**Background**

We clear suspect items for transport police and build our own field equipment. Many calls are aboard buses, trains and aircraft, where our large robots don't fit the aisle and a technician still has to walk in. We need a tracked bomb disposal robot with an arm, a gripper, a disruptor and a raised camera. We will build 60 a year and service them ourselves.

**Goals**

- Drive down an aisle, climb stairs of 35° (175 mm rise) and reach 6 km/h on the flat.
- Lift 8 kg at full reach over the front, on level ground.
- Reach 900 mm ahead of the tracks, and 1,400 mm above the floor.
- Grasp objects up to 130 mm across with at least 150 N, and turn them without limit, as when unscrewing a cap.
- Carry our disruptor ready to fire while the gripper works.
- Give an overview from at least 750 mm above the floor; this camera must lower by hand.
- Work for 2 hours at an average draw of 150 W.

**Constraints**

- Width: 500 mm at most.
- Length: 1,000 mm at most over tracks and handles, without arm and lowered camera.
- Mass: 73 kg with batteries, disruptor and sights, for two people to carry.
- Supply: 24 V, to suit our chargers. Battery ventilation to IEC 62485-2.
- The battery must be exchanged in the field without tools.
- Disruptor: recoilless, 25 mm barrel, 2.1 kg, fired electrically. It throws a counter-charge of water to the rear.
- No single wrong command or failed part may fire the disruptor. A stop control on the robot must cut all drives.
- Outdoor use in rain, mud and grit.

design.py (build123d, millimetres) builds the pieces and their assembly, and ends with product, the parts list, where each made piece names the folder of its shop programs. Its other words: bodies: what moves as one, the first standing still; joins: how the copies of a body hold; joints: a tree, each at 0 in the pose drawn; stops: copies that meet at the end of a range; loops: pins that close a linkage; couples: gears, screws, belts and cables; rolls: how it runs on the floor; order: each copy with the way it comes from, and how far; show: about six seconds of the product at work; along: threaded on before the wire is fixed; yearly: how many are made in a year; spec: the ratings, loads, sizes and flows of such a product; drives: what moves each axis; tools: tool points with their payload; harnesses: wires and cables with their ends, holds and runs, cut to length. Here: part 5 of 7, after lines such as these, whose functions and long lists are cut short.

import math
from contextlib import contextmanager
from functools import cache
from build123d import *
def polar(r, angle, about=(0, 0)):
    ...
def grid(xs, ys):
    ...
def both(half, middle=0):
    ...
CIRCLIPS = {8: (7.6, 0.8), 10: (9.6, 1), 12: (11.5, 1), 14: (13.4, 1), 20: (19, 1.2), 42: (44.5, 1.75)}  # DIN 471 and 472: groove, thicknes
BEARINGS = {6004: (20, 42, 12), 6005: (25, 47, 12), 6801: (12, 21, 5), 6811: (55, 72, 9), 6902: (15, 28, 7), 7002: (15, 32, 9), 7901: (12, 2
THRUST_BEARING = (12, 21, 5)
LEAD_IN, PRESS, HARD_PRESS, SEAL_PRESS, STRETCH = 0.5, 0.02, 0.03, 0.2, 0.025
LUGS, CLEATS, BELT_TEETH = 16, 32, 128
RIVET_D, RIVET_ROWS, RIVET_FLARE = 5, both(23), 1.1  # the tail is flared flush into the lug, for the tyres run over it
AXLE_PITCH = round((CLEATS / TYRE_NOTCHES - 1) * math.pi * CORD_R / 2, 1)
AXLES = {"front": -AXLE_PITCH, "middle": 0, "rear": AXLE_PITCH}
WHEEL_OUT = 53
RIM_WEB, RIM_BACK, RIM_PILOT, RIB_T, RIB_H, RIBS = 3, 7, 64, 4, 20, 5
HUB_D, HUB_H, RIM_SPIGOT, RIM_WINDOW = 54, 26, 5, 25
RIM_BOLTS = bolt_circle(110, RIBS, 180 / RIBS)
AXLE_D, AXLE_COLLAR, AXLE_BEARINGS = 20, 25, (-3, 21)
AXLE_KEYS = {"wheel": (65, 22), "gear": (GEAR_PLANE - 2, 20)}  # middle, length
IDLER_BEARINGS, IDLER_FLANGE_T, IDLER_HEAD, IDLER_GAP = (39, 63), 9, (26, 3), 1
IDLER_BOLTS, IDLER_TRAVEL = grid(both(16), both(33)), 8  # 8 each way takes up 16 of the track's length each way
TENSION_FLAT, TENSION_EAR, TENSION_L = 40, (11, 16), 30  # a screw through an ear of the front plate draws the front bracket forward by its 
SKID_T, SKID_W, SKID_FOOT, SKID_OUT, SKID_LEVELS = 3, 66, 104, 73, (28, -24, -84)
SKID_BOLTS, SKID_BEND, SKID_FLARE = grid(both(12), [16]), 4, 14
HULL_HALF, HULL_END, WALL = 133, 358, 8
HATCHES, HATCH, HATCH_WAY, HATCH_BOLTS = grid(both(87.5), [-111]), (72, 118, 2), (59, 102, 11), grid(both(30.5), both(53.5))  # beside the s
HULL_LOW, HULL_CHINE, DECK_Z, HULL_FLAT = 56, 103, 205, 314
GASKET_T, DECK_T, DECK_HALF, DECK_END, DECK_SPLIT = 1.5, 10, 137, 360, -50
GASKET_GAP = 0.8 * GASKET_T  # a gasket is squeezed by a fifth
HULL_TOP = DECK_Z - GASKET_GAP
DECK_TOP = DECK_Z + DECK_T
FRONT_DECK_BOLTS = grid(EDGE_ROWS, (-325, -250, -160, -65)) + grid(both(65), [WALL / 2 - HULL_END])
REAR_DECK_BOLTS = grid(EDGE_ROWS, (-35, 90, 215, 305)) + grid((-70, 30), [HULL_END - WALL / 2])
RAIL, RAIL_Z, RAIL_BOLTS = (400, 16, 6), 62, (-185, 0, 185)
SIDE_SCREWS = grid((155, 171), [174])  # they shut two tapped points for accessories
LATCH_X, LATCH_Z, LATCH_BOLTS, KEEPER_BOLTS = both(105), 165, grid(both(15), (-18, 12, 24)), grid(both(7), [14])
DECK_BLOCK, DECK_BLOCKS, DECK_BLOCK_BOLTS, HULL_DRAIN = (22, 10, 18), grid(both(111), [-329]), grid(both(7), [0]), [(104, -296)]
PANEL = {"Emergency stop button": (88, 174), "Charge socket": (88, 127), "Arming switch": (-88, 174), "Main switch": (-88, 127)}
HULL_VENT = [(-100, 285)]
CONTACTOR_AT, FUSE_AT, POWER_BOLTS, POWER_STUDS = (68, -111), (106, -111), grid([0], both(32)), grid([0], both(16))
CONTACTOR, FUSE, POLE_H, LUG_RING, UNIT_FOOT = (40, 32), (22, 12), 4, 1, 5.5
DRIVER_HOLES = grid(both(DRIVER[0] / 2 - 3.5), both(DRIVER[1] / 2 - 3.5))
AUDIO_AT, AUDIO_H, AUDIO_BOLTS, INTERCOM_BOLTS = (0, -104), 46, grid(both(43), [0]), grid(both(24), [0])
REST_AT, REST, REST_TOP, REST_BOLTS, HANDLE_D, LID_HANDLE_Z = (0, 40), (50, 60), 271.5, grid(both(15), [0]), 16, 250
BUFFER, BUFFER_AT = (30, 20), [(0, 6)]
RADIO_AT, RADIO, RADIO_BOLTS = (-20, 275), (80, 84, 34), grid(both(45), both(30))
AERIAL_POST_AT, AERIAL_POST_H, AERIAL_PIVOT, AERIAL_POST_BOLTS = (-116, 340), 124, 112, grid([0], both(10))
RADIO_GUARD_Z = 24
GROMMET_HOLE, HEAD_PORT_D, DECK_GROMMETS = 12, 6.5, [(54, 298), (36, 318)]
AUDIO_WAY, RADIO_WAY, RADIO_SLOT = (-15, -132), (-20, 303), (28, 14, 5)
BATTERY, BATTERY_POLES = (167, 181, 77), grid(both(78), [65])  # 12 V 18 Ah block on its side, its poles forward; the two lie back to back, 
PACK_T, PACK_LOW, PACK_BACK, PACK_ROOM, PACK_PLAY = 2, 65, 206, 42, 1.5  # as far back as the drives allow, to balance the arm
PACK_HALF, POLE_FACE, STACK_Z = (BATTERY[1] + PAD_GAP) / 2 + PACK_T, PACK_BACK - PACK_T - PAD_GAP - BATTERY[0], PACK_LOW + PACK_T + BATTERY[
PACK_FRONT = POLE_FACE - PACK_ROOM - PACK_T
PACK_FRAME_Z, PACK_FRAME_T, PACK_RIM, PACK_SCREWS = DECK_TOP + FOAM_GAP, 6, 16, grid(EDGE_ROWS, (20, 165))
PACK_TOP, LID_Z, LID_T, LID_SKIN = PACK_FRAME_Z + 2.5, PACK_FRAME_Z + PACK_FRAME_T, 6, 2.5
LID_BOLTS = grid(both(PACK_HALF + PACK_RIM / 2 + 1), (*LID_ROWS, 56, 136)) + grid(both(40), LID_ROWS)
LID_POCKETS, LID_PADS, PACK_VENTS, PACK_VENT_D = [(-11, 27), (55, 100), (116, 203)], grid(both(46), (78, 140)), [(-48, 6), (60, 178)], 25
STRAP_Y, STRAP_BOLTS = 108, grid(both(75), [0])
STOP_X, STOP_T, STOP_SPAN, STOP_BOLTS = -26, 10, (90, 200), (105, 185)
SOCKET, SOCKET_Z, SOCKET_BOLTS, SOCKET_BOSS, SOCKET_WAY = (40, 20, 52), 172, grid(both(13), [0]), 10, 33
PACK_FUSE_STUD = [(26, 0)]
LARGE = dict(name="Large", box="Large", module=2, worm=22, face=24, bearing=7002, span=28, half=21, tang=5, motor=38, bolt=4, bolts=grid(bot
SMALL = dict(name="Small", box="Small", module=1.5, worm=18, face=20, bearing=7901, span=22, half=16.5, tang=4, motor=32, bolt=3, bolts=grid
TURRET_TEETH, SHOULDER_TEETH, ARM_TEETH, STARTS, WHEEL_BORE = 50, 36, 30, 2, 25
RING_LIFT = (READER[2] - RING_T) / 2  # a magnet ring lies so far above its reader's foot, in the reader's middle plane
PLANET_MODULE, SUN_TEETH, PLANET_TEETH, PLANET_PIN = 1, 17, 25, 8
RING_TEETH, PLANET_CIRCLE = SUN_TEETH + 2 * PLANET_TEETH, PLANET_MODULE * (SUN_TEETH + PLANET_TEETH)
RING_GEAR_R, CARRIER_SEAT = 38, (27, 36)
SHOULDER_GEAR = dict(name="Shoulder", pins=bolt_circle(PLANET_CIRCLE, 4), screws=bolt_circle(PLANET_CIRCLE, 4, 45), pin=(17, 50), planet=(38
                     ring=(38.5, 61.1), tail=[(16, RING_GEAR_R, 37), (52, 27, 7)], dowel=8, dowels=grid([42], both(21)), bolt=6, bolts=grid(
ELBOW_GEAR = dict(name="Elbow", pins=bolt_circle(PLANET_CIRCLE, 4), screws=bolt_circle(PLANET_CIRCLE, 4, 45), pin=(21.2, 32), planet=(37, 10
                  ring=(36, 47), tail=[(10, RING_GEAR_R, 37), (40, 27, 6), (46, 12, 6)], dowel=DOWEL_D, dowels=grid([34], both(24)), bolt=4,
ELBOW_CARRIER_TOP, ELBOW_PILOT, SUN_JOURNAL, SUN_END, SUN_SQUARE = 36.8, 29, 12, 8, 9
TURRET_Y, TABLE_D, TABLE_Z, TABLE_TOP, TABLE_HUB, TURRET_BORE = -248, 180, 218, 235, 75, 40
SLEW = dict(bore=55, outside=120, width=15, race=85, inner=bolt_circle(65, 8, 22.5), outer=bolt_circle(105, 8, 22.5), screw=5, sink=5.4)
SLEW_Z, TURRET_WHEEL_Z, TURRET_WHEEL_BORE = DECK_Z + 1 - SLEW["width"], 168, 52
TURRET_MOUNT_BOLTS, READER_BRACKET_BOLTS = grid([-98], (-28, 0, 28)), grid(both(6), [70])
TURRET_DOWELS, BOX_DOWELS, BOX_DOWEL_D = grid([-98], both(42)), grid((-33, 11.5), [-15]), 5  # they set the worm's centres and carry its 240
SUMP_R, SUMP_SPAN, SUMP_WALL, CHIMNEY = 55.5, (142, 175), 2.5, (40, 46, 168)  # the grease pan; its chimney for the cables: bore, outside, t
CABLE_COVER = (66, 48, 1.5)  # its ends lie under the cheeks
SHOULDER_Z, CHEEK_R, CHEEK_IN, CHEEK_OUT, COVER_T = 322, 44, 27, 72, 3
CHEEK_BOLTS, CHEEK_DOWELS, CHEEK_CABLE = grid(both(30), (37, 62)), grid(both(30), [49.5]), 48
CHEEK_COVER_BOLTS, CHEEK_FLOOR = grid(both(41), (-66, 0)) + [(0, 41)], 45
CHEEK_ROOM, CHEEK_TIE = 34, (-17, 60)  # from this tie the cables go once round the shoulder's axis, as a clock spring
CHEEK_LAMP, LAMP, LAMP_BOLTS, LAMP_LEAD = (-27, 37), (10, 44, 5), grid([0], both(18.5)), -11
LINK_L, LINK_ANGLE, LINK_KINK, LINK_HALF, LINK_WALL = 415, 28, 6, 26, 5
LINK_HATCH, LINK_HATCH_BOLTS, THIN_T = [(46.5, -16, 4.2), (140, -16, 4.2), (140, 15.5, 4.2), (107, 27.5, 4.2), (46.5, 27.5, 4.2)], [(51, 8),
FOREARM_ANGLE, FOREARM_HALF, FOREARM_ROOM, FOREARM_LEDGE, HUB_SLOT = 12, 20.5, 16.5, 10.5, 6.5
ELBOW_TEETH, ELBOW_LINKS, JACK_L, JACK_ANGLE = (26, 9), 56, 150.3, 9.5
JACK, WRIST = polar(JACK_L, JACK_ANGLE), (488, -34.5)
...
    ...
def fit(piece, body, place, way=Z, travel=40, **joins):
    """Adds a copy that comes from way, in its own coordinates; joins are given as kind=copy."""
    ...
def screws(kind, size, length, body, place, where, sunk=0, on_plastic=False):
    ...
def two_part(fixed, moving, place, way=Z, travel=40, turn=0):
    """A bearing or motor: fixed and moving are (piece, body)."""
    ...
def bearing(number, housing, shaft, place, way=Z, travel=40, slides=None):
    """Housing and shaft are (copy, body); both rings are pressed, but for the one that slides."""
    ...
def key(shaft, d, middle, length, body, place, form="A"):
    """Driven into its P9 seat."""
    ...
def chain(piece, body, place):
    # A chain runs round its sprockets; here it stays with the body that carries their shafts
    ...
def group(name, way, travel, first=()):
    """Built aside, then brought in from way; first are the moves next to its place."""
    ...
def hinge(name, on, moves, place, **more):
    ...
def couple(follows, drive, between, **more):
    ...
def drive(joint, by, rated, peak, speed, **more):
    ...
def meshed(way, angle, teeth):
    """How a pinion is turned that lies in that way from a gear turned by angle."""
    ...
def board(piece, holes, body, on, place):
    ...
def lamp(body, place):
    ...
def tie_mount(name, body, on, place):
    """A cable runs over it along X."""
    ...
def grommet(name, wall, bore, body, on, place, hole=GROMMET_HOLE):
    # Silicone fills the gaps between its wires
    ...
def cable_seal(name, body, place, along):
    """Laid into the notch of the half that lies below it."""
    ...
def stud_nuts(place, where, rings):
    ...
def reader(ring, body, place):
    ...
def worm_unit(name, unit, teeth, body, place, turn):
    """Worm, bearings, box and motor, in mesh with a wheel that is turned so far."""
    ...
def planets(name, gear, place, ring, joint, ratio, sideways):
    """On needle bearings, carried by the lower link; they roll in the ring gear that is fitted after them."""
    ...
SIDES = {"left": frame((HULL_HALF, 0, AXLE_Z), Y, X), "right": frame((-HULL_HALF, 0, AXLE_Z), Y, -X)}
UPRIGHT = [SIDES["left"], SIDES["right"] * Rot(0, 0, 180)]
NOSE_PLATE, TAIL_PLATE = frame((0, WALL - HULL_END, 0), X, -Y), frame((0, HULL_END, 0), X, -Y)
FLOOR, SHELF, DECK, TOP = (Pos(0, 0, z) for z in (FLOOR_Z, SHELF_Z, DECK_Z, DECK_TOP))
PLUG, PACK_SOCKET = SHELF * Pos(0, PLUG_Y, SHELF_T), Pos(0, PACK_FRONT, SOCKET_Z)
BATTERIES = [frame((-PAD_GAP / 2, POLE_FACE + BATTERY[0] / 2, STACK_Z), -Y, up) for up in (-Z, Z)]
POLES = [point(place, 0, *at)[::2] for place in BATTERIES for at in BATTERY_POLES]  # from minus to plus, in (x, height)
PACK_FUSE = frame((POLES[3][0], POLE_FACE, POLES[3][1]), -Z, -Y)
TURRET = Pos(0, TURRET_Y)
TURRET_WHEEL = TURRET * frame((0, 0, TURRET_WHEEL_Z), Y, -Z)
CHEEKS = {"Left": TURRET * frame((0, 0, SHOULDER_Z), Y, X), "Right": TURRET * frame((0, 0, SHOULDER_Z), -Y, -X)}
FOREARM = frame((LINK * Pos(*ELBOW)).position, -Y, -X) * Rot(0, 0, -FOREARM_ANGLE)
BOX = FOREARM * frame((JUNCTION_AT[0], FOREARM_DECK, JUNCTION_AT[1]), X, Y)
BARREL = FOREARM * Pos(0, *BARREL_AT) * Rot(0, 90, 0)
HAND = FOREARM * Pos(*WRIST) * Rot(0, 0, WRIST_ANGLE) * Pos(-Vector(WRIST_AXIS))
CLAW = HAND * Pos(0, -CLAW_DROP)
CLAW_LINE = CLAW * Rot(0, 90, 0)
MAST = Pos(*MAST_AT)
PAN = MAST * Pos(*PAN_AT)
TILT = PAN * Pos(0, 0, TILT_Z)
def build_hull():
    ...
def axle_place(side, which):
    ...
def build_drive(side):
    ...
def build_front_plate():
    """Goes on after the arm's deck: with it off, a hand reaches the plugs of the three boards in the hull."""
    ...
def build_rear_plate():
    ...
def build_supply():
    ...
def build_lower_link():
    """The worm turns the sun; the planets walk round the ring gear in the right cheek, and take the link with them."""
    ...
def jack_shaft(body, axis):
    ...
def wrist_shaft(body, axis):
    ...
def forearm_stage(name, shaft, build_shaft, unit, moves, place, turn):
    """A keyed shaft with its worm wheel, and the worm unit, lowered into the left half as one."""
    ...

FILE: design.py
def build_elbow_side(side, place):
    """The chain turns the sun; the planets stand on the link, and turn the ring gear with the forearm."""
    body, link, moves, gear, jack = "forearm", "lower link", f"{side} elbow sun", ELBOW_GEAR, place * Pos(JACK_L, 0)
    at, (shelf, top) = lambda z: place * Pos(0, 0, z), gear["ring"]
    with group(f"{side} chain case", heading(place), 50):
        case = fit("Chain case", body, place)
        for spot in spots(gear["dowels"], shelf - 6):
            fit("Dowel 4x12", body, place * spot, press=case)
    screws("Cap", 5, 16, body, place, spots(CASE_BOLTS, CASE_FLOOR))
    with group(f"{side} elbow carrier", heading(place), 60):
        carrier = fit("Elbow carrier", link, place)
        bearing(6811, (case, body), (carrier, link), at(CARRIER_SEAT[0]), -Z)
        fit("Bush 8x10x14", link, at(ELBOW_CARRIER_TOP - 14), press=carrier)
        pins = [fit("Elbow planet pin", link, place * spot, press=carrier) for spot in spots(gear["pins"], gear["pin"][0])]
    screws("Cap", 5, 10, link, place, spots(gear["screws"], ELBOW_CARRIER_TOP - 5.7), 20)
    sun = fit("Elbow sun gear", moves, place)
    planet_copy = planets(f"{side} elbow", gear, place, 0, "elbow", 1 if side == "right" else -1, False)
    with group(f"{side} carrier plate", heading(place), 20):
        plate = fit("Carrier plate", link, at(top + RING_LIFT))
        fit("Bush 12x14x5", link, at(top + RING_LIFT), press=plate)
        if side == "left":
            fit("Elbow encoder ring", link, at(top + RING_LIFT), glue=plate)
    JOINS.extend([plate, pin, "press"] for pin in pins)
    fit("Elbow ring gear", body, place)
    screws("Cap", gear["bolt"], 20, body, place, spots(gear["bolts"], top))
    if side == "left":
        reader("Elbow", body, at(top))
    large = fit("Elbow sprocket", moves, at(SPROCKET_TOP))
    fit("Circlip 8", moves, at(SPROCKET_TOP), Z, 20, snap=sun)
    key("Jack shaft-1", JACK_END, JACK_SHOULDER + JACK_SPROCKET_W / 2, JACK_SPROCKET_W - 2, "jack shaft", jack)
    small = fit("Jack sprocket", "jack shaft", jack * spots(ORIGIN, SPROCKET_TOP, "-Z")[0], -Z)
    fit("Circlip 10", "jack shaft", jack * Pos(0, 0, SPROCKET_TOP), Z, 20, snap="Jack shaft-1")
    loop = chain("Elbow chain", body, at(ELBOW_CHAIN_AT))
    for turn in (0, 180):
        shoe = at(ELBOW_CHAIN_AT) * Rot(turn, 0, 0) * Pos(SHOE_AT[0], SHOE_AT[1] - SHOE_R)
        step([copy("Chain shoe", body, shoe)], heading(place), 20)
        screws("Set", 5, 16, body, shoe, spots(ORIGIN, SHOE_FLOOR + 16, "+Y"))
    fit("Chain cover", body, at(CASE_OUT))
    screws("Button", 2.5, 8, body, place, spots(CASE_COVER_BOLTS, CASE_OUT + THIN_T))
    hinge(moves, body, moves, FOREARM)
    couple(moves, "elbow", [sun, planet_copy], ratio=-1 - RING_TEETH / SUN_TEETH, planet=True)
    couple("jack shaft", moves, [small, large], belt=loop)


def build_forearm():
    body, jack, wrist = "forearm", FOREARM * Pos(*JACK), FOREARM * Pos(*WRIST) * Rot(0, 0, 180)
    with group("forearm", heading(FOREARM, Y), 120):
        left = fit("Left forearm half", body, FOREARM)
        for name, at in FOREARM_TIES.items():
            tie_mount(name, body, left, FOREARM * Pos(*at))
        cable_seal("forearm seal", body, FOREARM * Pos(*FOREARM_SEAL), Rot(0, 90, 0))
        cable_seal("forearm exit", body, FOREARM * Pos(*FOREARM_EXIT), Rot(-90, 0, 0))
        reader("Wrist", body, wrist * Pos(0, 0, -FOREARM_ROOM))
        # 1.4 N m x 15 x 0.55 x 26 / 9 x 84 / 17 x 0.92; the bronze wheel bears 10 N m, and each chain pulls 410 N, a tenth of what breaks it
        # The eight planets of the two sides pass 390 N each, which is 900 MPa on the suns' flanks
        drive("elbow", forearm_stage("elbow", "Jack shaft-1", jack_shaft, "Small joint motor", "jack shaft", jack, JACK_ANGLE), 130, 160, 15, brake=True)
        drive("wrist", forearm_stage("wrist", "Wrist shaft-1", wrist_shaft, "Wrist motor", "wrist", wrist, WRIST_ANGLE - 180), 50, 65, 20, brake=True)  # 6.5 N m x 15 x 0.58
        screws("Countersunk", SMALL["foot"], 10, body, FOREARM, spots(FOREARM_BOX_BOLTS, -FOREARM_HALF, "-Z"))
        for spot in spots(FOREARM_DOWELS, -6):
            fit("Dowel 4x12", body, FOREARM * spot, press=left)
        right = fit("Right forearm half", body, FOREARM, Z, 65)
        screws("Countersunk", 3, 30, body, FOREARM, spots(FOREARM_BOLTS, -FOREARM_HALF, "-Z"))
        screws("Button", 3, 4, body, FOREARM, spots(NOSE_SCREWS, NOSE_SINK - FOREARM_HALF, "-Z"), NOSE_SINK)
        screws("Countersunk", SMALL["foot"], 10, body, FOREARM, spots(FOREARM_BOX_BOLTS, FOREARM_HALF))
        fit("Forearm cap", body, FOREARM * spots([(FOREARM_CAP, 0)], FOREARM_BODY[5][1], "+Y")[0], glue=right)
        fit("Forearm pad", body, FOREARM * spots([FOREARM_PAD_AT], -FOREARM_HALF, "-Z")[0], glue=left)
        for half, level, out in ((left, 3 - FOREARM_HALF, "-Z"), (right, FOREARM_HALF - 3, "+Z")):
            fit("Wrist seal", body, FOREARM * spots([WRIST], level, out)[0], Z, 15, press=half)
            bearing(6005, (half, body), (None, "lower link"), FOREARM * spots(ORIGIN, 0, out)[0] * Pos(0, 0, FOREARM_HALF - BEARINGS[6005][2]), slides="inner")
    hinge("elbow", "lower link", body, FOREARM, range=[-2, 178])
    hinge("jack shaft", body, "jack shaft", jack)
    for side, out in (("left", "-Z"), ("right", "+Z")):
        build_elbow_side(side, FOREARM * Rot(0, 0, JACK_ANGLE) * spots(ORIGIN, 0, out)[0])


def build_turret():
    body, table, (left, right) = "turret", TURRET * Pos(0, 0, TABLE_TOP), CHEEKS.values()
    ring, (floor, top) = right * Rot(0, 0, -90), SHOULDER_GEAR["ring"]
    with group("right cheek", heading(right), 50):
        cheek_copy = fit("Right cheek", body, right)
        for spot in spots(SHOULDER_GEAR["dowels"], floor - 11):
            fit("Dowel 8x20", body, ring * spot, Z, 50, press=cheek_copy)
    fit("Shoulder ring gear", body, ring)
    screws("Cap", SHOULDER_GEAR["bolt"], 30, body, ring, spots(SHOULDER_GEAR["bolts"], top))
    bearing(6005, ("Left cheek-1", body), ("Trunnion-1", "lower link"), left * Pos(0, 0, LINK_HALF + 5))
    tie_mount("cheek", body, fit("Left cheek", body, left), left * spots([CHEEK_TIE], CHEEK_ROOM, "-X")[0])
    fit("Shoulder encoder ring", "lower link", left * Pos(0, 0, CHEEK_FLOOR + RING_LIFT), glue="Trunnion-1")
    reader("Shoulder", body, left * Pos(0, 0, CHEEK_FLOOR) * Rot(0, 0, 90))
    lamp(body, left * spots([CHEEK_LAMP], -CHEEK_R, "-X")[0] * Rot(0, 0, -90))
    lamp(body, right * spots([CHEEK_LAMP], CHEEK_R, "+X")[0] * Rot(0, 0, -90))
    for place in (left, right):
        fit("Cheek cover", body, place * Pos(0, 0, CHEEK_OUT))
        screws("Button", 2.5, 8, body, place, spots(CHEEK_COVER_BOLTS, CHEEK_OUT + COVER_T))
    with group("turntable", -Z, 20):
        disc_copy = fit("Turntable", body, table)
        tie_mount("turntable", body, disc_copy, TURRET * Pos(27, 0, TABLE_Z + 3))
        fit("Cable cover", body, table * Pos(0, 0, -CABLE_COVER[2]), glue=disc_copy)  # bedded in sealant
        for spot in spots(under_cheeks(CHEEK_DOWELS), -6):
            fit("Dowel 4x12", body, table * spot, press=disc_copy)
    screws("Cap", 6, 20, body, TURRET, spots(under_cheeks(CHEEK_BOLTS), TABLE_Z + 7, "-Z"))
    slew = TURRET * Pos(0, 0, SLEW_Z + SLEW["width"]) * Rot(180, 0, 0)
    with group("front deck", -Z, 40):
        deck = fit("Front deck", "frame", DECK)
        fit("Lid seal", "frame", DECK * spots([(0, DECK_T / 2)], DECK_SPLIT, "+Y")[0], glue=deck)
        grommet("audio grommet", DECK_T, 3, "frame", deck, TOP * Pos(*AUDIO_WAY))
        for at in DECK_BLOCKS:
            fit("Deck block", "frame", TOP * Pos(*at))
            screws("Button", 4, 16, "frame", DECK * Pos(*at), spots(DECK_BLOCK_BOLTS, 0, "-Z"))
            screws("Button", 5, 10, "frame", TOP * Pos(*at), DECK_BLOCK_SCREW)
        fit("Turret seal", "frame", TURRET * Pos(0, 0, DECK_Z + 2), -Z, press=deck)
        two_part(("Slewing bearing outer ring", "frame"), ("Slewing bearing inner ring", body), slew)
        screws("Cap", 5, 16, "frame", slew, spots(SLEW["outer"], SLEW["width"] - SLEW["sink"]))
    with group("turret hub", -Z, 30):
        fit("Turret encoder ring", body, TURRET * Pos(0, 0, TURRET_READER_Z + RING_LIFT), glue=fit("Turret hub", body, TURRET))
    wheel = fit("Turret worm wheel", body, TURRET_WHEEL * Rot(0, 0, -90))
    screws("Cap", 5, 50, body, TURRET_WHEEL, spots(SLEW["inner"], 2))
    with group("turret reader", Y, 30):
        fit("Reader bracket", "frame", TURRET * Pos(0, 0, TURRET_READER_Z))
        reader("Turret", "frame", TURRET * Pos(0, 0, TURRET_READER_Z) * Rot(0, 0, 90))
    screws("Button", 4, 35, "frame", TURRET, spots(READER_BRACKET_BOLTS, TURRET_READER_Z - 4, "-Z"))
    with group("turret worm unit", -X, 30):
        worm_copy, motor = worm_unit("turret", "Turret motor", TURRET_TEETH, "frame", TURRET_WHEEL, -90)
        for spot in spots(TURRET_BOX_DOWELS, TURRET_BOX_TOP - 7):
            fit("Dowel 5x16", "frame", TURRET * spot, press=last("Large worm box"))
        fit("Turret drive mount", "frame", TURRET * Pos(0, 0, TURRET_BOX_TOP))
        screws("Cap", LARGE["foot"], 16, "frame", TURRET, spots(TURRET_BOX_BOLTS, DECK_Z - 7))
    for spot in spots(TURRET_DOWELS, DECK_TOP - 20):
        fit("Dowel 8x20", "frame", TURRET * spot, Z, 25, press=deck)
    screws("Cap", 5, 25, "frame", TURRET, spots(TURRET_MOUNT_BOLTS, TURRET_BOX_TOP, "-Z"))
    fit("Grease pan", "frame", TURRET, -Z)
    screws("Cap", LARGE["foot"], 12, "frame", TURRET, spots(TURRET_BOX_BOLTS, SUMP_SPAN[0], "-Z"), on_plastic=True)
    hinge("turret", "frame", body, table, range=[-180, 180])
    couple("turret worm", "turret", [worm_copy, wheel], ratio=TURRET_TEETH / STARTS)
    drive("turret", motor, 64, 120, 15, brake=True)  # 5 N m x 25 x 0.55


def build_deck_fittings():
    screws("Button", 4, 20, "frame", DECK, spots(FRONT_DECK_BOLTS, DECK_T))
    for x in LATCH_X:
        keeper, latch = TOP * Pos(x, -HULL_END), NOSE_PLATE * Pos(x, LATCH_Z, WALL)
        fit("Latch keeper", "frame", keeper)
        screws("Cap", 3, 10, "frame", keeper, spots(KEEPER_BOLTS, 4))
        STEPS[-1].append({"put": [copy("Deck latch", "frame", latch)], "path": [[0, 0, 4], [0, -30, 0]]})
        screws("Button", 3, 6, "frame", latch, spots(LATCH_BOLTS, 2))
    audio = TOP * Pos(*AUDIO_AT)
    fit("Intercom", "frame", audio, X, 150)
    for spot in spots(INTERCOM_BOLTS, 3):
        screws("Button", 3, 8, "frame", audio, [spot])
        STEPS[-1][-1] = {"put": STEPS[-1][-1]["put"], "path": [[0, 0, 10], [math.copysign(200, spot.position.X), 0, 0]]}
    STEPS[-1].append({"put": [copy("Audio cover", "frame", audio)], "path": [[0, 0, 32], [200, 0, 0]]})
    screws("Cap", 4, 35, "frame", audio, spots(AUDIO_BOLTS, AUDIO_H - 19))
    for spot in AUDIO_SCREWS:
        screws("Button", 4, 6, "frame", audio, [spot])
    for at in HATCHES:
        hatch = TOP * Pos(*at)
        fit("Hatch gasket", "frame", hatch, Z, 10)
        fit("Fuse hatch", "frame", hatch * Pos(0, 0, GASKET_GAP), Z, 10)
        screws("Button", 4, 10, "frame", hatch, spots(HATCH_BOLTS, GASKET_GAP + HATCH[2]), on_plastic=True)


def build_claw():
    """From the cover of the gear case forward."""
    at = lambda z: CLAW_LINE * Pos(0, 0, z)
    fit("Bush 12x14x5", "wrist", at(GEARCASE_SPAN[1]) * Pos(*ROLL_PINION_AT), press=fit("Claw gear cover", "wrist", at(GEARCASE_SPAN[1])))
    two_part(("Roll bearing outer ring", "wrist"), ("Roll bearing inner ring", "claw"), at(ROLL_AT))
    screws("Cap", 3, 12, "wrist", CLAW_LINE, spots(ROLL["outer"], YOKE_AT - ROLL["sink"]))
    with group("claw yoke", heading(CLAW_LINE), 40):
        yoke = fit("Claw yoke", "claw", CLAW)
        fit("Screw bush", "claw", at(YOKE_AT + THRUST_BEARING[2]), -Z, press=yoke)
        fit("Thrust bearing", "claw", at(YOKE_AT), -Z)  # its two washers and its balls are drawn as one ring
    screw = fit("Lead screw", "lead screw", CLAW_LINE, -Z, 90)
    gear = fit("Roll gear", "claw", at(ROLL_PLANE), -Z)
    fit("Bush 8x10x14", "claw", at(ROLL_PLANE + 2), -Z, press=gear)
    screws("Cap", 3, 30, "claw", CLAW_LINE, spots(ROLL["inner"], ROLL_PLANE + 3.3, "-Z"))
    fit("Grip gear", "lead screw", at(GRIP_PLANE), -Z)
    fit("Washer M3", "lead screw", at(GRIP_PLANE - 0.8), -Z)
    screws("Button", 3, 8, "lead screw", CLAW_LINE, spots(ORIGIN, GRIP_PLANE - 0.8, "-Z"))
    nut = fit("Grip nut", "grip nut", CLAW, X)
    washer = fit("Stop washer", "lead screw", at(SCREW_THREAD[1]))
    screws("Button", 4, 8, "lead screw", CLAW_LINE, spots(ORIGIN, SCREW_THREAD[1] + 1.5))
    for spot in NUT_GREASE_HOLES:
        fit("Stop washer", "grip nut", CLAW * spot, Z, 10)
        screws("Button", 4, 6, "grip nut", CLAW * spot, spots(ORIGIN, 1.5))
    for body, place in (("upper finger", CLAW), ("lower finger", CLAW * Rot(180, 0, 0))):
        with group(body, heading(place, Y), 90):
            finger = fit("Finger", body, place)
            fit("Bush 8x10x14", body, place * Pos(*FINGER_PIVOT, -FINGER_W / 2), press=finger)
            tip = fit("Jaw tip", body, place, X)
            step([copy("Tip barrel", body, place * spot) for spot in spots(TIP_BOLTS, TIP_W / 2)], heading(place), 30)
            step([copy("Washer M3", body, place * spot) for spot in spots(TIP_BOLTS, -TIP_W / 2, "-Z")], heading(place, -Z), 10)
            screws("Button", 3, 8, body, place, spots(TIP_BOLTS, -TIP_W / 2 - 0.8, "-Z"))
            fit("Jaw pad", body, place * Pos(0, PAD_T) * Rot(90, 0, 0), glue=tip)
        pivot = place * Pos(*FINGER_PIVOT, -YOKE_W / 2)
        fit("Finger pivot", "claw", pivot, press=yoke)
        for spot in PIVOT_ENDS:
            fit("Stop washer", "claw", pivot * spot, Z, 10)
            screws("Button", 4, 8, "claw", pivot * spot, spots(ORIGIN, 1.5))
        fit("Nut pin", "grip nut", place * Pos(*FINGER_PIN, -12), press=nut)
        hinge(body, "claw", body, place * Pos(*FINGER_PIVOT))
    hinge("claw roll", "wrist", "claw", at(ROLL_AT))
    hinge("lead screw", "wrist", "lead screw", at(YOKE_AT))
    hinge("grip", "claw", "grip nut", at(NUT_SPAN[0]), type="slide", range=[0, GRIP_TRAVEL])
    couple("lead screw", "grip", [screw, nut], ratio=-360 / SCREW_PITCH)
    return [{"joint": "grip", "at": 0, "between": ["Jaw pad-1", "Jaw pad-2"]}, {"joint": "grip", "at": GRIP_TRAVEL, "between": [nut, washer]}]

def build_wrist():
    body, camera = "wrist", HAND * Pos(*CLAW_CAMERA_AT, -WRIST_OUT) * Rot(180, 0, 0)
    fit("Wrist cheek", body, HAND * Pos(0, 0, WRIST_IN), clamp="Wrist shaft-1")
    with group("left wrist cheek", heading(HAND, -Z), 30):
        fit("Wrist cheek", body, HAND * Pos(0, 0, -WRIST_OUT))
        fit("Camera spacer", body, camera)
        fit("Camera", body, camera * Pos(0, 0, CAMERA_SPACER))
        screws("Countersunk", 4, 25, body, camera, spots(CAMERA_BOLTS, WRIST_IN - WRIST_OUT, "-Z"))
        fit("Camera visor", body, camera * Pos(0, -CAMERA[1] / 2, CAMERA_SPACER) * Rot(90, 0, 0), glue=last("Camera"))
    JOINS.append([last("Wrist cheek"), "Wrist shaft-1", "clamp"])
    screws("Cap", 4, 20, body, HAND, spots(grid([PINCH_AT[1]], both((WRIST_IN + WRIST_OUT) / 2)), PINCH_AT[0], "-X"))
    with group("claw drive", heading(CLAW_LINE), 110):
        fit("Claw gear case", body, CLAW_LINE)
        for which, joint, level, out in (("Grip", "lead screw", GRIP_PLANE, "+Z"), ("Roll", "claw roll", ROLL_PLANE + CLAW_FACE, "-Z")):
            angle, moves = CLAW_MOTORS[which]["angle"], f"{which.lower()} pinion"
            axis, turn = CLAW_LINE * Pos(*polar(CLAW_CENTRES, angle)), 180
            two_part((f"{which} motor", body), (f"{which} motor shaft", moves), axis * Pos(0, 0, GEARCASE_SPAN[0]), -Z, turn=turn)
            screws("Countersunk", 3, 10, body, axis, spots(CLAW_MOTOR_BOLTS, GEARCASE_FLOOR))
            place = axis * Rot(0, 0, turn) * spots(ORIGIN, level, out)[0]
            pinion = fit("Roll pinion" if which == "Roll" else "Claw pinion", moves, place, Z if out == "+Z" else -Z)
            screws("Set", 4, 5, moves, place, spots([(0, 11)], CLAW_MOTORS[which]["shaft"] / 2 + 4.5, "+X"), 20)
            hinge(moves, body, moves, axis * Pos(0, 0, GEARCASE_SPAN[0]))
            couple(moves, joint, [pinion, f"{which} gear-1"], ratio=-CLAW_TEETH[1] / CLAW_TEETH[0])
        screws("Set", 5, 4, body, CLAW_LINE, GEARCASE_PLUGS)
    with group("claw", heading(CLAW_LINE), 40):
        stops = build_claw()
    screws("Cap", 4, 35, body, CLAW_LINE, spots(GEARCASE_BOLTS, ROLL_AT))
    with group("wrist hood", heading(HAND), 40):
        grommet("hood grommet", 4, 4.5, body, fit("Wrist hood", body, HAND), HAND * Pos(*HOOD_PORT, HOOD_OUT))
    screws("Cap", 3, 30, body, HAND, spots(HOOD_BOLTS, HOOD_OUT - 15))
    screws("Cap", 3, 35, body, CLAW_LINE, spots(HOOD_FRONT_BOLTS, ROLL_AT))
    fit("Wrist guard", body, HAND * Pos(0, 0, HOOD_OUT))
    screws("Button", 3, 6, body, HAND, spots(GUARD_BOLTS, HOOD_OUT + GUARD_T))
    hinge("wrist", "forearm", body, HAND * Pos(*WRIST_AXIS), range=[-90 - WRIST_ANGLE, 90 - WRIST_ANGLE])
    drive("claw roll", ["Roll motor-1", "Roll motor shaft-1"], 14, 20, 60, brake=True)  # 8 N m x 2 x 0.95
    drive("grip", ["Grip motor-1", "Grip motor shaft-1"], 1500, 2000, 4, **{"with": "claw roll"})  # 1.6 N m x 2 on M12 gives 2100 N at a friction of 0.18; 255 N at each tip
    return stops


def build_tool_mount():
    body, (y, z) = "forearm", BARREL_AT
    box = fit("Junction box", body, BOX)
    for name, wall, bore, spot in zip(("bus port", "tool port", "hand port", "sight port"), (4, 3, 3, 4), (4.5, 3, 4.5, 3), JUNCTION_PORTS):
        grommet(name, wall, bore, body, box, BOX * spot)
    fit("Blanking plug", body, BOX * SPARE_PORT[0], Z, 7, snap=box)
    screws("Button", 3, 4, body, BOX, JUNCTION_SCREWS)
    screws("Button", 3, 8, body, BOX, spots(JUNCTION_BOLTS, JUNCTION_FLOOR))
    for x in JUNCTION_BOARDS:
        board("Joint driver board", DRIVER_HOLES, body, box, BOX * Pos(x, 0, JUNCTION_FLOOR))
    for spot in spots(MOUNT_DOWELS, FOREARM_HALF - 6):
        fit("Dowel 4x12", body, FOREARM * spot, press="Right forearm half-1")
    fit("Tool mount", body, FOREARM)
    screws("Cap", 5, 16, body, FOREARM, spots(MOUNT_BOLTS, MOUNT_FACE))
    with group("sight", heading(FOREARM, Y), 40):
        housing = fit("Sight housing", body, FOREARM)
        grommet("sight grommet", 3, 3, body, housing, FOREARM * spots([SIGHT_PORT], SIGHT_SIDES[0], "-Z")[0])
        lamp(body, FOREARM * spots([SIGHT_LAMP], SIGHT_SPAN[1], "+X")[0] * Rot(0, 0, -90))
        fit("Sight camera", body, FOREARM * spots([SIGHT_LENS], SIGHT_SPAN[1], "+X")[0], glue=housing)
        screws("Button", 3, 4, body, FOREARM, spots(SIGHT_SCREWS, SIGHT_SPAN[1], "+X"))
    screws("Cap", 4, 35, body, FOREARM, spots(SIGHT_BOLTS, SIGHT_Y + SIGHT_H - 29, "+Y"))
    fit("Sight cover", body, FOREARM * Pos(0, 0, SIGHT_SIDES[1]), Z, 60)
    screws("Button", 2.5, 8, body, FOREARM, spots(SIGHT_COVER_BOLTS, SIGHT_SIDES[1] + 2))
    plate = FOREARM * Pos(0, SIGHT_Y + SIGHT_H + FINDER_PLATE_T) * Rot(90, 0, 0)
    finder = plate * Pos(*FINDER_AT) * Rot(-90, 0, 0)
    fit("Finder plate", body, plate, -Z)
    screws("Countersunk", 3, 8, body, plate, spots(FINDER_PLATE_BOLTS, 0, "-Z"))
    step([copy("Range finder", body, finder), *(copy("Finder lens", body, finder * spot) for spot in spots(grid([FINDER[1] / 2], both(18)), FINDER[0] / 2, "+X"))], heading(finder, Y), 40)
    screws("Cap", 4, 10, body, plate, spots(shifted(FINDER_BOLTS, FINDER_AT), FINDER_PLATE_T))
    tool = fit("Disruptor", body, BARREL, -X)
    for x in TOWERS:
        fit("Clamp cap", body, FOREARM * Pos(x, y, z), clamp=tool)
        screws("Cap", 5, 20, body, FOREARM * Pos(x, y, z), spots(grid([0], CLAMP_ROWS), 10))
    fit("Laser clamp", body, FOREARM, X, 520)
    fit("Laser sight", body, FOREARM * spots([LASER_AT], LASER_CLAMP[0], "+X")[0])
    for spot, wall in zip(LASER_SET_SCREWS, (19 - BARREL_D / 2, 17 - LASER_D / 2)):
        screws("Set", 4, 8, body, FOREARM, [spot * Pos(0, 0, 8 - wall)])
    fit("Muzzle cap", body, BARREL * Pos(0, 0, BARREL_SPAN[1]), press=tool)
    fit("Junction lid", body, BOX * Pos(0, 0, JUNCTION[2]))
    screws("Button", 2.5, 8, body, BOX, spots(JUNCTION_LID_BOLTS, JUNCTION[2] + 2))


def build_head():
    body = "pan head"
    base = fit("Pan base", body, PAN)
    grommet("pan port", 3, 3, body, base, PAN * spots([PAN_PORT], HEAD_SPAN[0], "-X")[0], HEAD_PORT_D)
    lower, upper = (PAN * spot * Pos(0, 0, -BEARINGS[6801][2]) for spot in spots(ORIGIN, -NECK_H, "-Z") + spots(ORIGIN, PAN_FLOOR))
    bearing(6801, (base, body), (None, "mast"), lower, slides="inner")
    fit("Pan spacer", "mast", PAN * Pos(0, 0, BEARINGS[6801][2] - NECK_H))
    bearing(6801, (base, body), (None, "mast"), upper, slides="inner")
    spindle = fit("Pan spindle", "mast", PAN, Z, 100)
    fit("Circlip 12", "mast", PAN * Pos(0, 0, -NECK_H - CIRCLIPS[SPINDLE_D][1]), -Z, 55, snap=spindle)
    JOINS.append([two_part(("Slip ring", "mast"), ("Slip ring rotor", body), PAN * Pos(0, 0, SLIP_RING_TOP), Z, 60)[0], spindle, "glue"])
    axis, turn = PAN * Pos(-PAN_TEETH, 0), meshed(180, 0, (PAN_TEETH, PAN_TEETH))
    with group("pan drive", Z, 30):
        tie_mount("pan plate", body, fit("Pan plate", body, PAN * Pos(0, 0, PAN_BASE_H)), PAN * spots([PAN_TIE], PAN_BASE_H, "-Z")[0])
        face = axis * frame((0, 0, HEAD_DECK), X, -Z)
        pan_motor = two_part(("Head motor", body), ("Head motor shaft", "pan pinion"), face, -Z, turn=-turn)
        screws("Button", 3, 8, body, face, spots(HEAD_MOTOR_BOLTS, PAN_PLATE_T))
        place = axis * Pos(0, 0, PAN_PLANE) * Rot(0, 0, turn)
        pinion = fit("Pan pinion", "pan pinion", place, -Z)
        screws("Set", 4, 5, "pan pinion", place, spots([(0, 9)], MOTOR_SHAFT / 2 + 4.5, "+X"))
    screws("Countersunk", 4, 8, body, PAN, spots(PAN_SCREWS, -HEAD_HALF, "-Y"))
    screws("Button", 4, 6, body, PAN, PAN_END_SCREW)
    fit("Pan hood", body, PAN * Pos(0, 0, HEAD_DECK))
    fit("Tilt post", body, PAN)
    screws("Cap", 3, 35, body, PAN, spots(PAN_HOOD_BOLTS + TILT_POST_BOLTS, 0, "-Z"))
    face = TILT * frame((TILT_POST[0] + 4, 0, 0), -Z, -X)
    tilt_motor = two_part(("Head motor", body), ("Head motor shaft", "camera"), face, -Z, 55, 180)
    screws("Button", 3, 8, body, face, spots(HEAD_MOTOR_BOLTS, 4))
    cover = PAN * frame((TILT_POST[1], 0, 0), Y, X)
    fit("Tilt cover", body, cover)
    screws("Button", 2.5, 8, body, cover, spots(TILT_COVER_BOLTS, COVER_T))
    fit("Tilt washer", body, face * Pos(0, 0, 4))
    with group("camera case", -X, 40):
        grommet("camera port", 3, 3, "camera", fit("Camera case", "camera", TILT), TILT * spots(ORIGIN, ZOOM_CASE[0], "-X")[0], HEAD_PORT_D)
        screws("Button", 3, 4, "camera", TILT * Pos(-2, 0), ZOOM_SIDE_SCREWS, 2)
    screws("Set", 4, 8, "camera", TILT, spots([(ZOOM_CASE[1] - 7, 0)], MOTOR_SHAFT / 2 + 7.5))
    front = TILT * frame((0, ZOOM_SPAN[0], 0), X, -Y)
    with group("zoom camera", -Y, 80):
        plate = fit("Camera front", "camera", front)
        fit("Camera window", "camera", front * Pos(LENS_X, 0, 2), glue=plate)
        fit("Zoom camera", "camera", front, -Z)
        screws("Button", 3, 8, "camera", front, spots(ZOOM_BOLTS, 4))
        lamp("camera", front * Pos(ZOOM_LAMP, 0, 4))
    screws("Button", 3, 8, "camera", front, spots(ZOOM_FRONT_BOLTS, 4))
    hinge("pan", "mast", body, PAN, range=[-180, 180])
    hinge("pan pinion", body, "pan pinion", axis * Pos(0, 0, HEAD_DECK))
    hinge("tilt", body, "camera", face, range=[-90, 90])
    couple("pan pinion", "pan", [pinion, spindle], ratio=1)
    drive("pan", pan_motor, 1, 2, 45)
    drive("tilt", tilt_motor, 1, 2, 30)


def build_mast():
    body = "mast"
    heel = fit("Mast heel", body, MAST)
    for spot in HEEL_FACES:
        fit("Friction washer", body, MAST * spot * Pos(0, 0, -FRICTION_SEAT), glue=heel)
    tie_mount("rear camera", body, fit("Mast tube", body, MAST), MAST * spots([(10, MAST_BOLT_ROWS[0])], MAST_HALF, "+Y")[0])
    bracket = MAST * Pos(0, 0, BRACKET_Z)
    fit("Mast bracket", body, bracket, Z, 270)
    fit("Wing screw", body, bracket * spots([(20, BRACKET_T / 2)], MAST_HALF + 16, "+Y")[0] * Rot(0, 0, 70))
    fit("Stub aerial", body, bracket * Pos(*STUB_AT, BRACKET_T))
    camera = bracket * Pos(*REAR_CAMERA_AT, BRACKET_T) * Rot(0, 0, 90)
    fit("Camera", body, camera)
    screws("Cap", 4, 16, body, camera, spots(CAMERA_BOLTS, -BRACKET_T, "-Z"))
    fit("Mast cap", body, MAST)
    for z in MAST_BOLT_ROWS:
        screws("Button", 4, 8, body, MAST, mast_bolts(z)[:2])
        screws("Button", 4, 8, body, MAST, mast_bolts(z)[2:])
    fit("Mast post", body, MAST, Z, 60)
    for spot in POST_PLUGS:
        screws("Set", 5, 4, body, MAST, [spot * Pos(0, 0, -LEAD_IN)])
    for spot in POST_SCREWS:
        screws("Set", 4, 8, body, MAST, [spot * Pos(0, 0, 8 - 24 + POST_D / 2)])
    with group("coiled lead", -X, 30):
        lead = fit("Coiled lead", body, MAST * Pos(*COIL_AT, COIL_Z))
        for spot, way in zip(COIL_CLIP_BOLTS, (Y, -Y)):
            fit("Lead clip", body, MAST * spot, way, 20, clamp=lead)
    screws("Button", 3, 8, body, MAST, [spot * Pos(0, 0, 5) for spot in COIL_CLIP_BOLTS])
    fit("Head bracket", body, MAST)
    screws("Button", 8, 20, body, MAST, spots(ORIGIN, HEAD_BRACKET_TOP))
    fit("Wing screw", body, MAST * spots([(0, POST_SPAN[1] - 7)], -POST_D / 2 - 16, "-Y")[0])
    with group("head", Z, 60):
        build_head()
    screws("Button", 4, 10, body, MAST, [spot * Pos(0, 0, 10 - 14 + SPINDLE_D / 2) for spot in SPINDLE_SCREWS])
    fit("Cable boot", body, PAN * Pos(0, 0, SPINDLE_FOOT), -Z, 12, press="Pan spindle-1")


def build_rear_deck():
    post, radio, pivot = TOP * Pos(*AERIAL_POST_AT), TOP * Pos(*RADIO_AT), MAST * frame((0, 0, 0), Y, -X)
    with group("rear deck", Z, 30):
        deck = fit("Rear deck", "frame", DECK)
        fit("Pack seal", "frame", TOP, glue=deck)
        fit("Vent plug", "frame", spots(HULL_VENT, DECK_TOP)[0])
        foot = fit("Mast foot", "frame", MAST)
        fit("Radio guard", "frame", post * spots([(0, RADIO_GUARD_Z)], 8, "+X")[0], -Z)
        fit("Aerial post", "frame", post, -X)
        screws("Cap", 5, 20, "frame", post, spots([(0, RADIO_GUARD_Z)], -2, "-X"))
        screws("Countersunk", 5, 20, "frame", DECK, spots(shifted(FOOT_BOLTS, MAST_AT) + shifted(AERIAL_POST_BOLTS, AERIAL_POST_AT), 0, "-Z"))
        for name, bore, spot in zip(("mast grommet", "camera grommet"), (4.5, 3), spots(DECK_GROMMETS, DECK_TOP)):
            grommet(name, DECK_T, bore, "frame", deck, spot)
        fit("Radio", "frame", radio)
        screws("Cap", 4, 10, "frame", radio, spots(RADIO_BOLTS, 4))
    screws("Button", 4, 20, "frame", DECK, spots(REAR_DECK_BOLTS, DECK_T))
    holder = post * Pos(-8, 0, AERIAL_PIVOT)
    fit("Aerial holder", "frame", holder, -X)
    fit("Star knob", "frame", post * spots([(0, AERIAL_PIVOT)], 8, "+X")[0])
    fit("Whip aerial", "frame", holder * Pos(-22, 0, 9))
    with group("mast", Z, 80):
        build_mast()
    fit("Mast pivot", "frame", pivot * Pos(0, 0, -MAST_HALF), -Z, 60, press=foot)
    lock = MAST * frame((-MAST_HALF, 0, MAST_LOCK), Y, -X)
    pin = two_part(("Mast pin body", "frame"), ("Mast pin", "mast pin"), lock, Z, 20)[1]
    hinge("mast pin", "frame", "mast pin", lock, type="slide", range=[0, PLUNGER_STROKE])
    hinge("mast fold", "frame", "mast", pivot, range=[0, 90], after={"mast pin": PLUNGER_STROKE}, holds_by=[pin, "Mast heel-1"])


def build_idler_axle(side, which):
    seat = SIDES[side] * Pos(AXLES[which], 0)
    with group(f"{side} {which} axle", heading(seat), 30):
        fit("Idler axle", "frame", seat, -Z, 90, press=fit("Idler bracket", "frame", seat))
    step([copy("Washer M6", "frame", seat * spot) for spot in spots(IDLER_BOLTS, IDLER_FLANGE_T)], heading(seat), 10)
    screws("Hex", 6, 20, "frame", seat, spots(IDLER_BOLTS, IDLER_FLANGE_T + 1.6))


def build_wheel(side, which):
    """The rear wheel is keyed to its axle; the others run on theirs."""
    body, place, driven = f"{side} {which} wheel", axle_place(side, which), which == "rear"
    at, wheel, axle = lambda z: place * Pos(0, 0, z), place * Pos(0, 0, WHEEL_OUT), body if driven else "frame"
    if driven:
        key(BODIES[body][0], AXLE_D, *AXLE_KEYS["wheel"], body, place)
    with group(body, heading(place), 70):
        rim = fit("Outer rim" if driven else "Idler rim", body, wheel)
        if not driven:
            bearing(6004, (rim, body), (None, axle), at(IDLER_BEARINGS[0]), -Z, 20, "inner")
            fit("Bearing spacer", axle, at(IDLER_BEARINGS[0] + BEARINGS[6004][2]))
            bearing(6004, (rim, body), (None, axle), at(IDLER_BEARINGS[1]), Z, 20, "inner")
        tyre_copy = fit("Drive tyre" if driven else "Tyre", body, wheel, -Z, 65, press=rim)
        fit("Notched rim" if driven else "Inner rim", body, wheel * Rot(180, 0, 0))
        screws("Hex", 6, 10, body, wheel, spots(RIM_BOLTS, RIM_WEB))
    if not driven:
        fit("Idler spacer", axle, at(IDLER_BEARINGS[1] + BEARINGS[6004][2]))
    end = wheel * Pos(0, 0, HUB_H + IDLER_GAP * (not driven))
    fit("End washer", axle, end)
    screws("Hex", 8, 16, axle, end, spots(ORIGIN, 3))
    hinge(body, "frame", body, frame(place.position, Y, X))
    return tyre_copy


def build_running_gear(side):
    upright = UPRIGHT[side == "right"]
    fit("Side rail", "frame", upright * Pos(0, RAIL_Z))
    screws("Button", 4, 12, "frame", upright, spots(grid(RAIL_BOLTS, [RAIL_Z]), RAIL[2]))
    screws("Button", 5, 8, "frame", Location(), spots(SIDE_SCREWS, *((HULL_HALF, "+X") if side == "left" else (-HULL_HALF, "-X"))))
    for which in ("front", "middle"):
        build_idler_axle(side, which)
    for end, y in zip(("first", "second"), both(AXLE_PITCH / 2)):
        place = upright * Pos(y, 0)
        with group(f"{side} {end} skid", heading(place), 40):
            skid = fit("Skid", "frame", place)
            fit("Skid gusset", "frame", place * frame((SKID_T / 2, SKID_LEVELS[1], SKID_T), Z, -X), Y, 60, weld=skid)  # TIG fillet
        screws("Button", 5, 10, "frame", place, spots(SKID_BOLTS, SKID_T))
    tyres, middle = {which: build_wheel(side, which) for which in AXLES}, SIDES[side] * Pos(0, 0, WHEEL_OUT)
    # Track, lugs and rivets run round the wheels; here they stay with the frame
    # The lugs are riveted on at the bench, and the limp track goes on and off together with its three wheels
    lugs = [fit("Guide lug", "frame", middle * at, Y, 60) for at in along_belt(LUGS)]
    track = fit("Track", "frame", middle, Z, 80)
    for which in ("front", "middle"):
        couple(f"{side} {which} wheel", f"{side} rear wheel", [tyres[which], tyres["rear"]], belt=track)
    for k, spot in enumerate(RIVETS):
        JOINS.append([fit("Track rivet", "frame", middle * spot, Z, 10, stake=lugs[k // len(RIVET_ROWS)]), track, "stake"])
    # The track is tensioned from the front, with wheel and track on; a flat ring spanner then tightens the bracket's bolts behind the wheel
    screws("Cap", 5, TENSION_L, "frame", SIDES[side], spots([(0, IDLER_FLANGE_T / 2)], -HULL_END, "-X"), on_plastic=True)


def build_lid():
    under = Pos(0, 0, LID_Z)
    top, rest = under * Pos(0, 0, LID_T), Pos(*REST_AT)
    lid = fit("Battery lid", "frame", under)
    fit("Arm rest", "frame", top * rest)
    screws("Countersunk", 5, 20, "frame", under * rest, spots(REST_BOLTS, 0, "-Z"))
    fit("Rest buffer", "frame", rest * spots(BUFFER_AT, REST_TOP)[0])
    fit("Lid handle", "frame", rest * spots([(0, LID_HANDLE_Z)], -REST[1] / 2, "-Y")[0])
    screws("Cap", 5, 50, "frame", rest, spots([(0, LID_HANDLE_Z)], REST[1] / 2 - 20, "+Y"))
    fit("Pack strap", "frame", top * Pos(0, STRAP_Y))
    screws("Button", 5, 16, "frame", top * Pos(0, STRAP_Y), spots(STRAP_BOLTS, 10))
    for spot in spots(PACK_VENTS, 0):
        fit("Pack vent", "frame", top * spot, Z, 8, snap=lid)
    fit("Vent duct", "frame", top * spots(PACK_VENTS, 0)[0], -Z, 12, press="Pack vent-1")
    for spot in spots(LID_PADS, -LID_SKIN, "-Z"):
        fit("Battery pad", "frame", top * spot, glue=lid)


def build_pack():
    """With the arm raised and four thumb screws undone, the pack lifts out by its strap; that leaves the whole robot dead."""
    levels = both(BATTERY[2] / 2, STACK_Z)
    with group("battery pack", Z, 170):
        case = fit("Pack case", "frame", Location())
        sides = [fit("Pack side", "frame", frame((x, 0, 0), Y, X), way, weld=case) for x, way in ((PACK_HALF - PACK_T, Z), (-PACK_HALF, -Z))]  # TIG, gas-tight
        flange = fit("Pack frame", "frame", Pos(0, 0, PACK_FRAME_Z), weld=case)
        JOINS.extend([flange, side, "weld"] for side in sides)
        for spot in spots(PACK_SCREWS, PACK_FRAME_Z, "-Z"):
            fit("Retaining washer", "frame", spot, glue=flange)
        for spot in spots(grid([0], levels), PACK_BACK - PACK_T, "-Y"):
            fit("Battery pad", "frame", spot, glue=case)
        for spot in spots(grid([POLE_FACE + BATTERY[0] / 2], levels), PACK_HALF - PACK_T, "-X"):
            fit("Battery pad", "frame", spot, glue=sides[0])
        fit("Pack socket", "frame", PACK_SOCKET, -Y)
        screws("Button", 4, 10, "frame", PACK_SOCKET, spots(SOCKET_BOLTS, PACK_T, "+Y"))
        stud_nuts(PACK_SOCKET, spots(POWER_STUDS, SOCKET_BOSS, "+Y"), (1, 1))
        fit("Battery stop", "frame", frame((STOP_X - STOP_T / 2, 0, 0), Y, X), X)
        screws("Button", 4, 16, "frame", Location(), spots(grid([STOP_X], STOP_BOLTS), PACK_FRONT, "-Y"), on_plastic=True)
        with group("battery stack", Z, 170):
            for place in BATTERIES:
                fit("Battery", "frame", place)
            fit("Pack fuse", "frame", PACK_FUSE)
            screws("Hex", 5, 10, "frame", Location(), spots(POLES, POLE_FACE - LUG_RING, "-Y"), on_plastic=True)
            stud_nuts(PACK_FUSE, spots(PACK_FUSE_STUD, FUSE[1] + POLE_H), [1])
        with group("battery lid", Z, 170):
            build_lid()
        screws("Button", 4, 12, "frame", Location(), spots(LID_BOLTS, LID_Z + LID_T))
    step([copy("Thumb screw", "frame", spot) for spot in spots(PACK_SCREWS, LID_Z)], list(Z), 20)


build_hull()
build_drive("right")
build_drive("left")
build_rear_plate()
build_supply()
fit("Deck gasket", "frame", Pos(0, 0, HULL_TOP))
build_rear_deck()
build_pack()  # in service it goes in under the raised arm; here, with the arm stowed, it goes in before it
with group("arm on its deck", Z, 80):
    build_lower_link()
    build_forearm()
    build_turret()
build_front_plate()
build_deck_fittings()
GRIP_STOPS = build_wrist()
build_tool_mount()
build_running_gear("left")
build_running_gear("right")


# Supply rails
#   CELLS    24 V from the pack's two 12 V blocks in series, behind its 100 A short-circuit fuse, through the blind-mate plug; 25 mm2 up to each next fuse and to the track controller
#   BATTERY  behind the 60 A main fuse; a 15 A feed fuse for charge socket and controller, there 3 A, then the key switch. If the pack is dead, the charger lifts the stowed arm off it
#   DRIVES   24 V behind the contactor, whose coil lies in series with key switch, stop button and a transistor that the controller's watchdog turns off:
#            36 A to the track controller, 60 A on stairs; each track motor takes 18 A, 30 A on stairs and 54 A for seconds, on 6 mm2 behind a 30 A breaker;
#            a 15 A feed fuse for the controller, there +24V for the arm bus (6.3 A, held to 5 A by the drivers),
#            the head bus (2 A) and the arming key (1 A); each driver has 1 A for its brakes and the range finder
#   +12V     converter and 3 A fuse on the controller: all logic, cameras, lamps, radio and intercom; each driver has 1 A for its camera and lamp, and makes its own 3.3 V
# Loads, each with its driver and harness
#   track motors, brakes, encoders      track controller, 60 A a side    Left track motor, Right track motor
#   turret motor, brake, encoders       joint driver 1, hull             Turret motor, Turret angle; its lamps by Arm bus
#   pan and tilt motors, zoom camera    joint driver 2, hull             Mast, the coiled lead, Head
#   shoulder motor, brake, encoders     joint driver 3, lower link       Shoulder motor; feed and angle by Arm bus
#   elbow and wrist, the same           joint driver 4, junction box     Elbow motor, Wrist motor, Wrist angle, Sight; feed and elbow angle by Forearm bus
#   roll and grip motors, claw camera   joint driver 5, junction box     Hand; Range finder
#   disruptor                           relay on the controller          a screened twisted pair with plugs of its own, laid along Arm bus and Forearm bus
HARNESSES = []
COLOURS = ("red", "black", "yellow", "blue", "white", "green", "brown", "grey", "violet")
SUPPLY_FITTED, MICRO_COAX = TIES["right 3"][0], ("75 ohm micro coax, torsion-rated robot cable", 0.8)
WORLD, HEAVY = Location(), "25 mm2 silicone"


def on_controller(ref):
    return {"board": "Controller board-1", "ref": ref, "keyed": "marked with its socket's number"}


def on_driver(number, ref):
    return {"board": f"Joint driver board-{number}", "ref": ref, "keyed": "marked with its socket's number", "fitted_in_place": True}


def end(on, by, place, at, out, row=None, **more):
    return {"on": on, "by": by, "at": point(place, *at), "out": heading(place, Vector(out).normalized()), **({"row": heading(place, row)} if row else {}), **more}


def ring(on, at, face, out, layer=0):
    return end(on, "ring M5", WORLD, (*at, face + POLE_H + layer * LUG_RING), out, Z)


def pole(number, out):
    x, z = POLES[number]
    return end(f"Battery-{number // 2 + 1}", "ring M5", WORLD, (x, POLE_FACE, z), (out[0], 0, out[1]), -Y)


def behind_panel(piece):
    return PANEL[piece][0], HULL_END - 28, PANEL[piece][1]


def tied(name, d):
    mount, place = TIES[name]
    return {"tie": mount, "at": point(place, 0, 0, 4.1 + d / 2), "along": heading(place, X)}


def sealed(name):
    piece, place = TIES[name]
    return {"by": piece, "at": point(place), "along": heading(place)}


def fork(place, at, along):
    return {"at": point(place, *at), "along": heading(place, Vector(along).normalized())}


def led(place, *points):
    return [point(place, *p) for p in points]


def fine(a, b, nets, first=1, to=1, size="AWG26 PTFE", amps=0.3, colour=None):
    """Wires from pins of end a to pins of end b, in turn; colour: of the first, if not its pin's."""
    start = COLOURS.index(colour) if colour else first - 1
    return [[net, f"{a}.{first + k}", f"{b}.{to + k}", f"{size} {COLOURS[start + k]}", amps] for k, net in enumerate(nets)]


def cable(kind, d, a, b, *cores):
    """Cores are (net, pin of a, pin of b, colour)."""
    return [{"kind": kind, "d": d, "from": a, "to": b, "cores": [[net, str(first), str(to), colour, 0.05] for net, first, to, colour in cores]}]


def coax(a, b, net, first, to, then=None):
    core, screen = (f"{net}{lead}>{then}{lead}" if then else net + lead for lead in ("", "_RTN"))
    return cable(*MICRO_COAX, a, b, (core, first[0], to[0], "white"), (screen, first[1], to[1], "grey"))


def can_pair(a, b, first=(3, 7), to=(3, 7)):
    return cable("2x0.08 twisted pair robot cable", 1.5, a, b, ("CANH", first[0], to[0], "yellow"), ("CANL", first[1], to[1], "green"))


def firing_line(a, b):
    return cable("2x0.08 screened twisted pair robot cable", 2, a, b, ("TOOL_A", 1, 1, "white"), ("TOOL_B", 2, 2, "brown"), ("GND", 3, 3, "grey"))  # the third is the screen


def bus(a, b, plus="+24V", video=None, amps=4.6):
    return ([[plus, f"{a}.1", f"{b}.1", "AWG20 PTFE red", amps], ["GND", f"{a}.5", f"{b}.5", "AWG20 PTFE black", amps + 0.4], ["+12V", f"{a}.2", f"{b}.2", "AWG24 PTFE orange", 1]]
            + can_pair(a, b) + coax(a, b, video or "VIDEO", (4, 8), (4, 8), video and "VIDEO"))


def camera_wires(a, b, video="CAMERA", plus="CAMERA_12V", size="AWG28", to=1):
    return fine(a, b, [plus, "GND"], 1, to, f"{size} PTFE") + coax(a, b, video, (3, 4), (to + 2, to + 3))


def lamp_wires(a, b):
    return fine(a, b, ["CAMERA_12V"], size="AWG28 PTFE") + fine(a, b, ["LAMP_N"], 5, 2, "AWG28 PTFE")


def angle_wires(a, b, side):
    return fine(a, b, ["+3V3", "GND", f"ANGLE_{side}"], size="AWG28 PTFE", amps=0.03)


def motor_wires(a, b, side, size, amps, brake=True, to=1, absolute=False, signal="AWG26"):
    """An absolute encoder gives its angle as a pulse width, on one wire."""
    encoder = ["+3V3", "GND", f"ENC_{side}1", f"ENC_{side}2"][:4 - absolute]
    return (fine(a, b, [f"MOTOR_{side}2", f"MOTOR_{side}1"], 5, to, f"{size} PTFE", amps, "red") + fine(a, b, encoder, 1, to + 2, f"{signal} PTFE", 0.03, "white")
            + fine(a, b, ["AUX_24V", f"BRAKE_{side}_N"], 7, to + 2 + len(encoder), colour="yellow") * brake)


def harness(name, after, lengths, ends, runs, wires, holds=None, covers=None):
    """lengths: the free length of each stretch of the runs, in turn; covers: by the number of the run."""
    cut, laid = iter(lengths), []
    for k, run in enumerate(runs):
        via = [item for stop in run[:-1] for item in ([stop, next(cut, 0)] if isinstance(stop, str) else [stop])] + run[-1:]
        laid.append({"via": via, "cover": covers[k]} if k in (covers or {}) else via)
    HARNESSES.append({"name": name, "after": after, "ends": ends, "holds": holds or {}, "runs": laid,
                      "wires": [wire for wire in wires if isinstance(wire, list)], "cables": [wire for wire in wires if isinstance(wire, dict)]})


def lead(name, after, lengths, a, way, b, net, wire, amps, holds=None):
    """The heavy leads end in tubular copper lugs 25 mm2 x M5."""
    a, b = (tip | {"mm2": 25} if wire.startswith(HEAVY) and tip["by"] == "ring M5" else tip for tip in (a, b))
    harness(name, after, lengths, {"a": a, "b": b}, [["a", *way, "b"]], [[net, "a.1", "b.1", wire, amps]], holds)


def wire_pack():
    after = "@battery stack"
    socket = lambda k, out: end("Pack socket-1", "ring M5", PACK_SOCKET, (0, SOCKET_BOSS, POWER_STUDS[k][1]), out, Y)
    fuse = end("Pack fuse-1", "ring M5", PACK_FUSE, (*PACK_FUSE_STUD[0], FUSE[1] + POLE_H), (-1, -3, 0), Z)
    lead("Battery link", after, (115,), pole(1, (1, 3)), [], pole(2, (1, -3)), "MIDDLE", f"{HEAVY} blue", 60)
    lead("Battery plus", after, (57,), fuse, [], socket(1, (4, 0, 1)), "CELLS", f"{HEAVY} red", 60)
    lead("Battery minus", after, (98,), pole(0, (-1, 3)), [], socket(0, (3, 0, -1)), "GND", f"{HEAVY} black", 60)
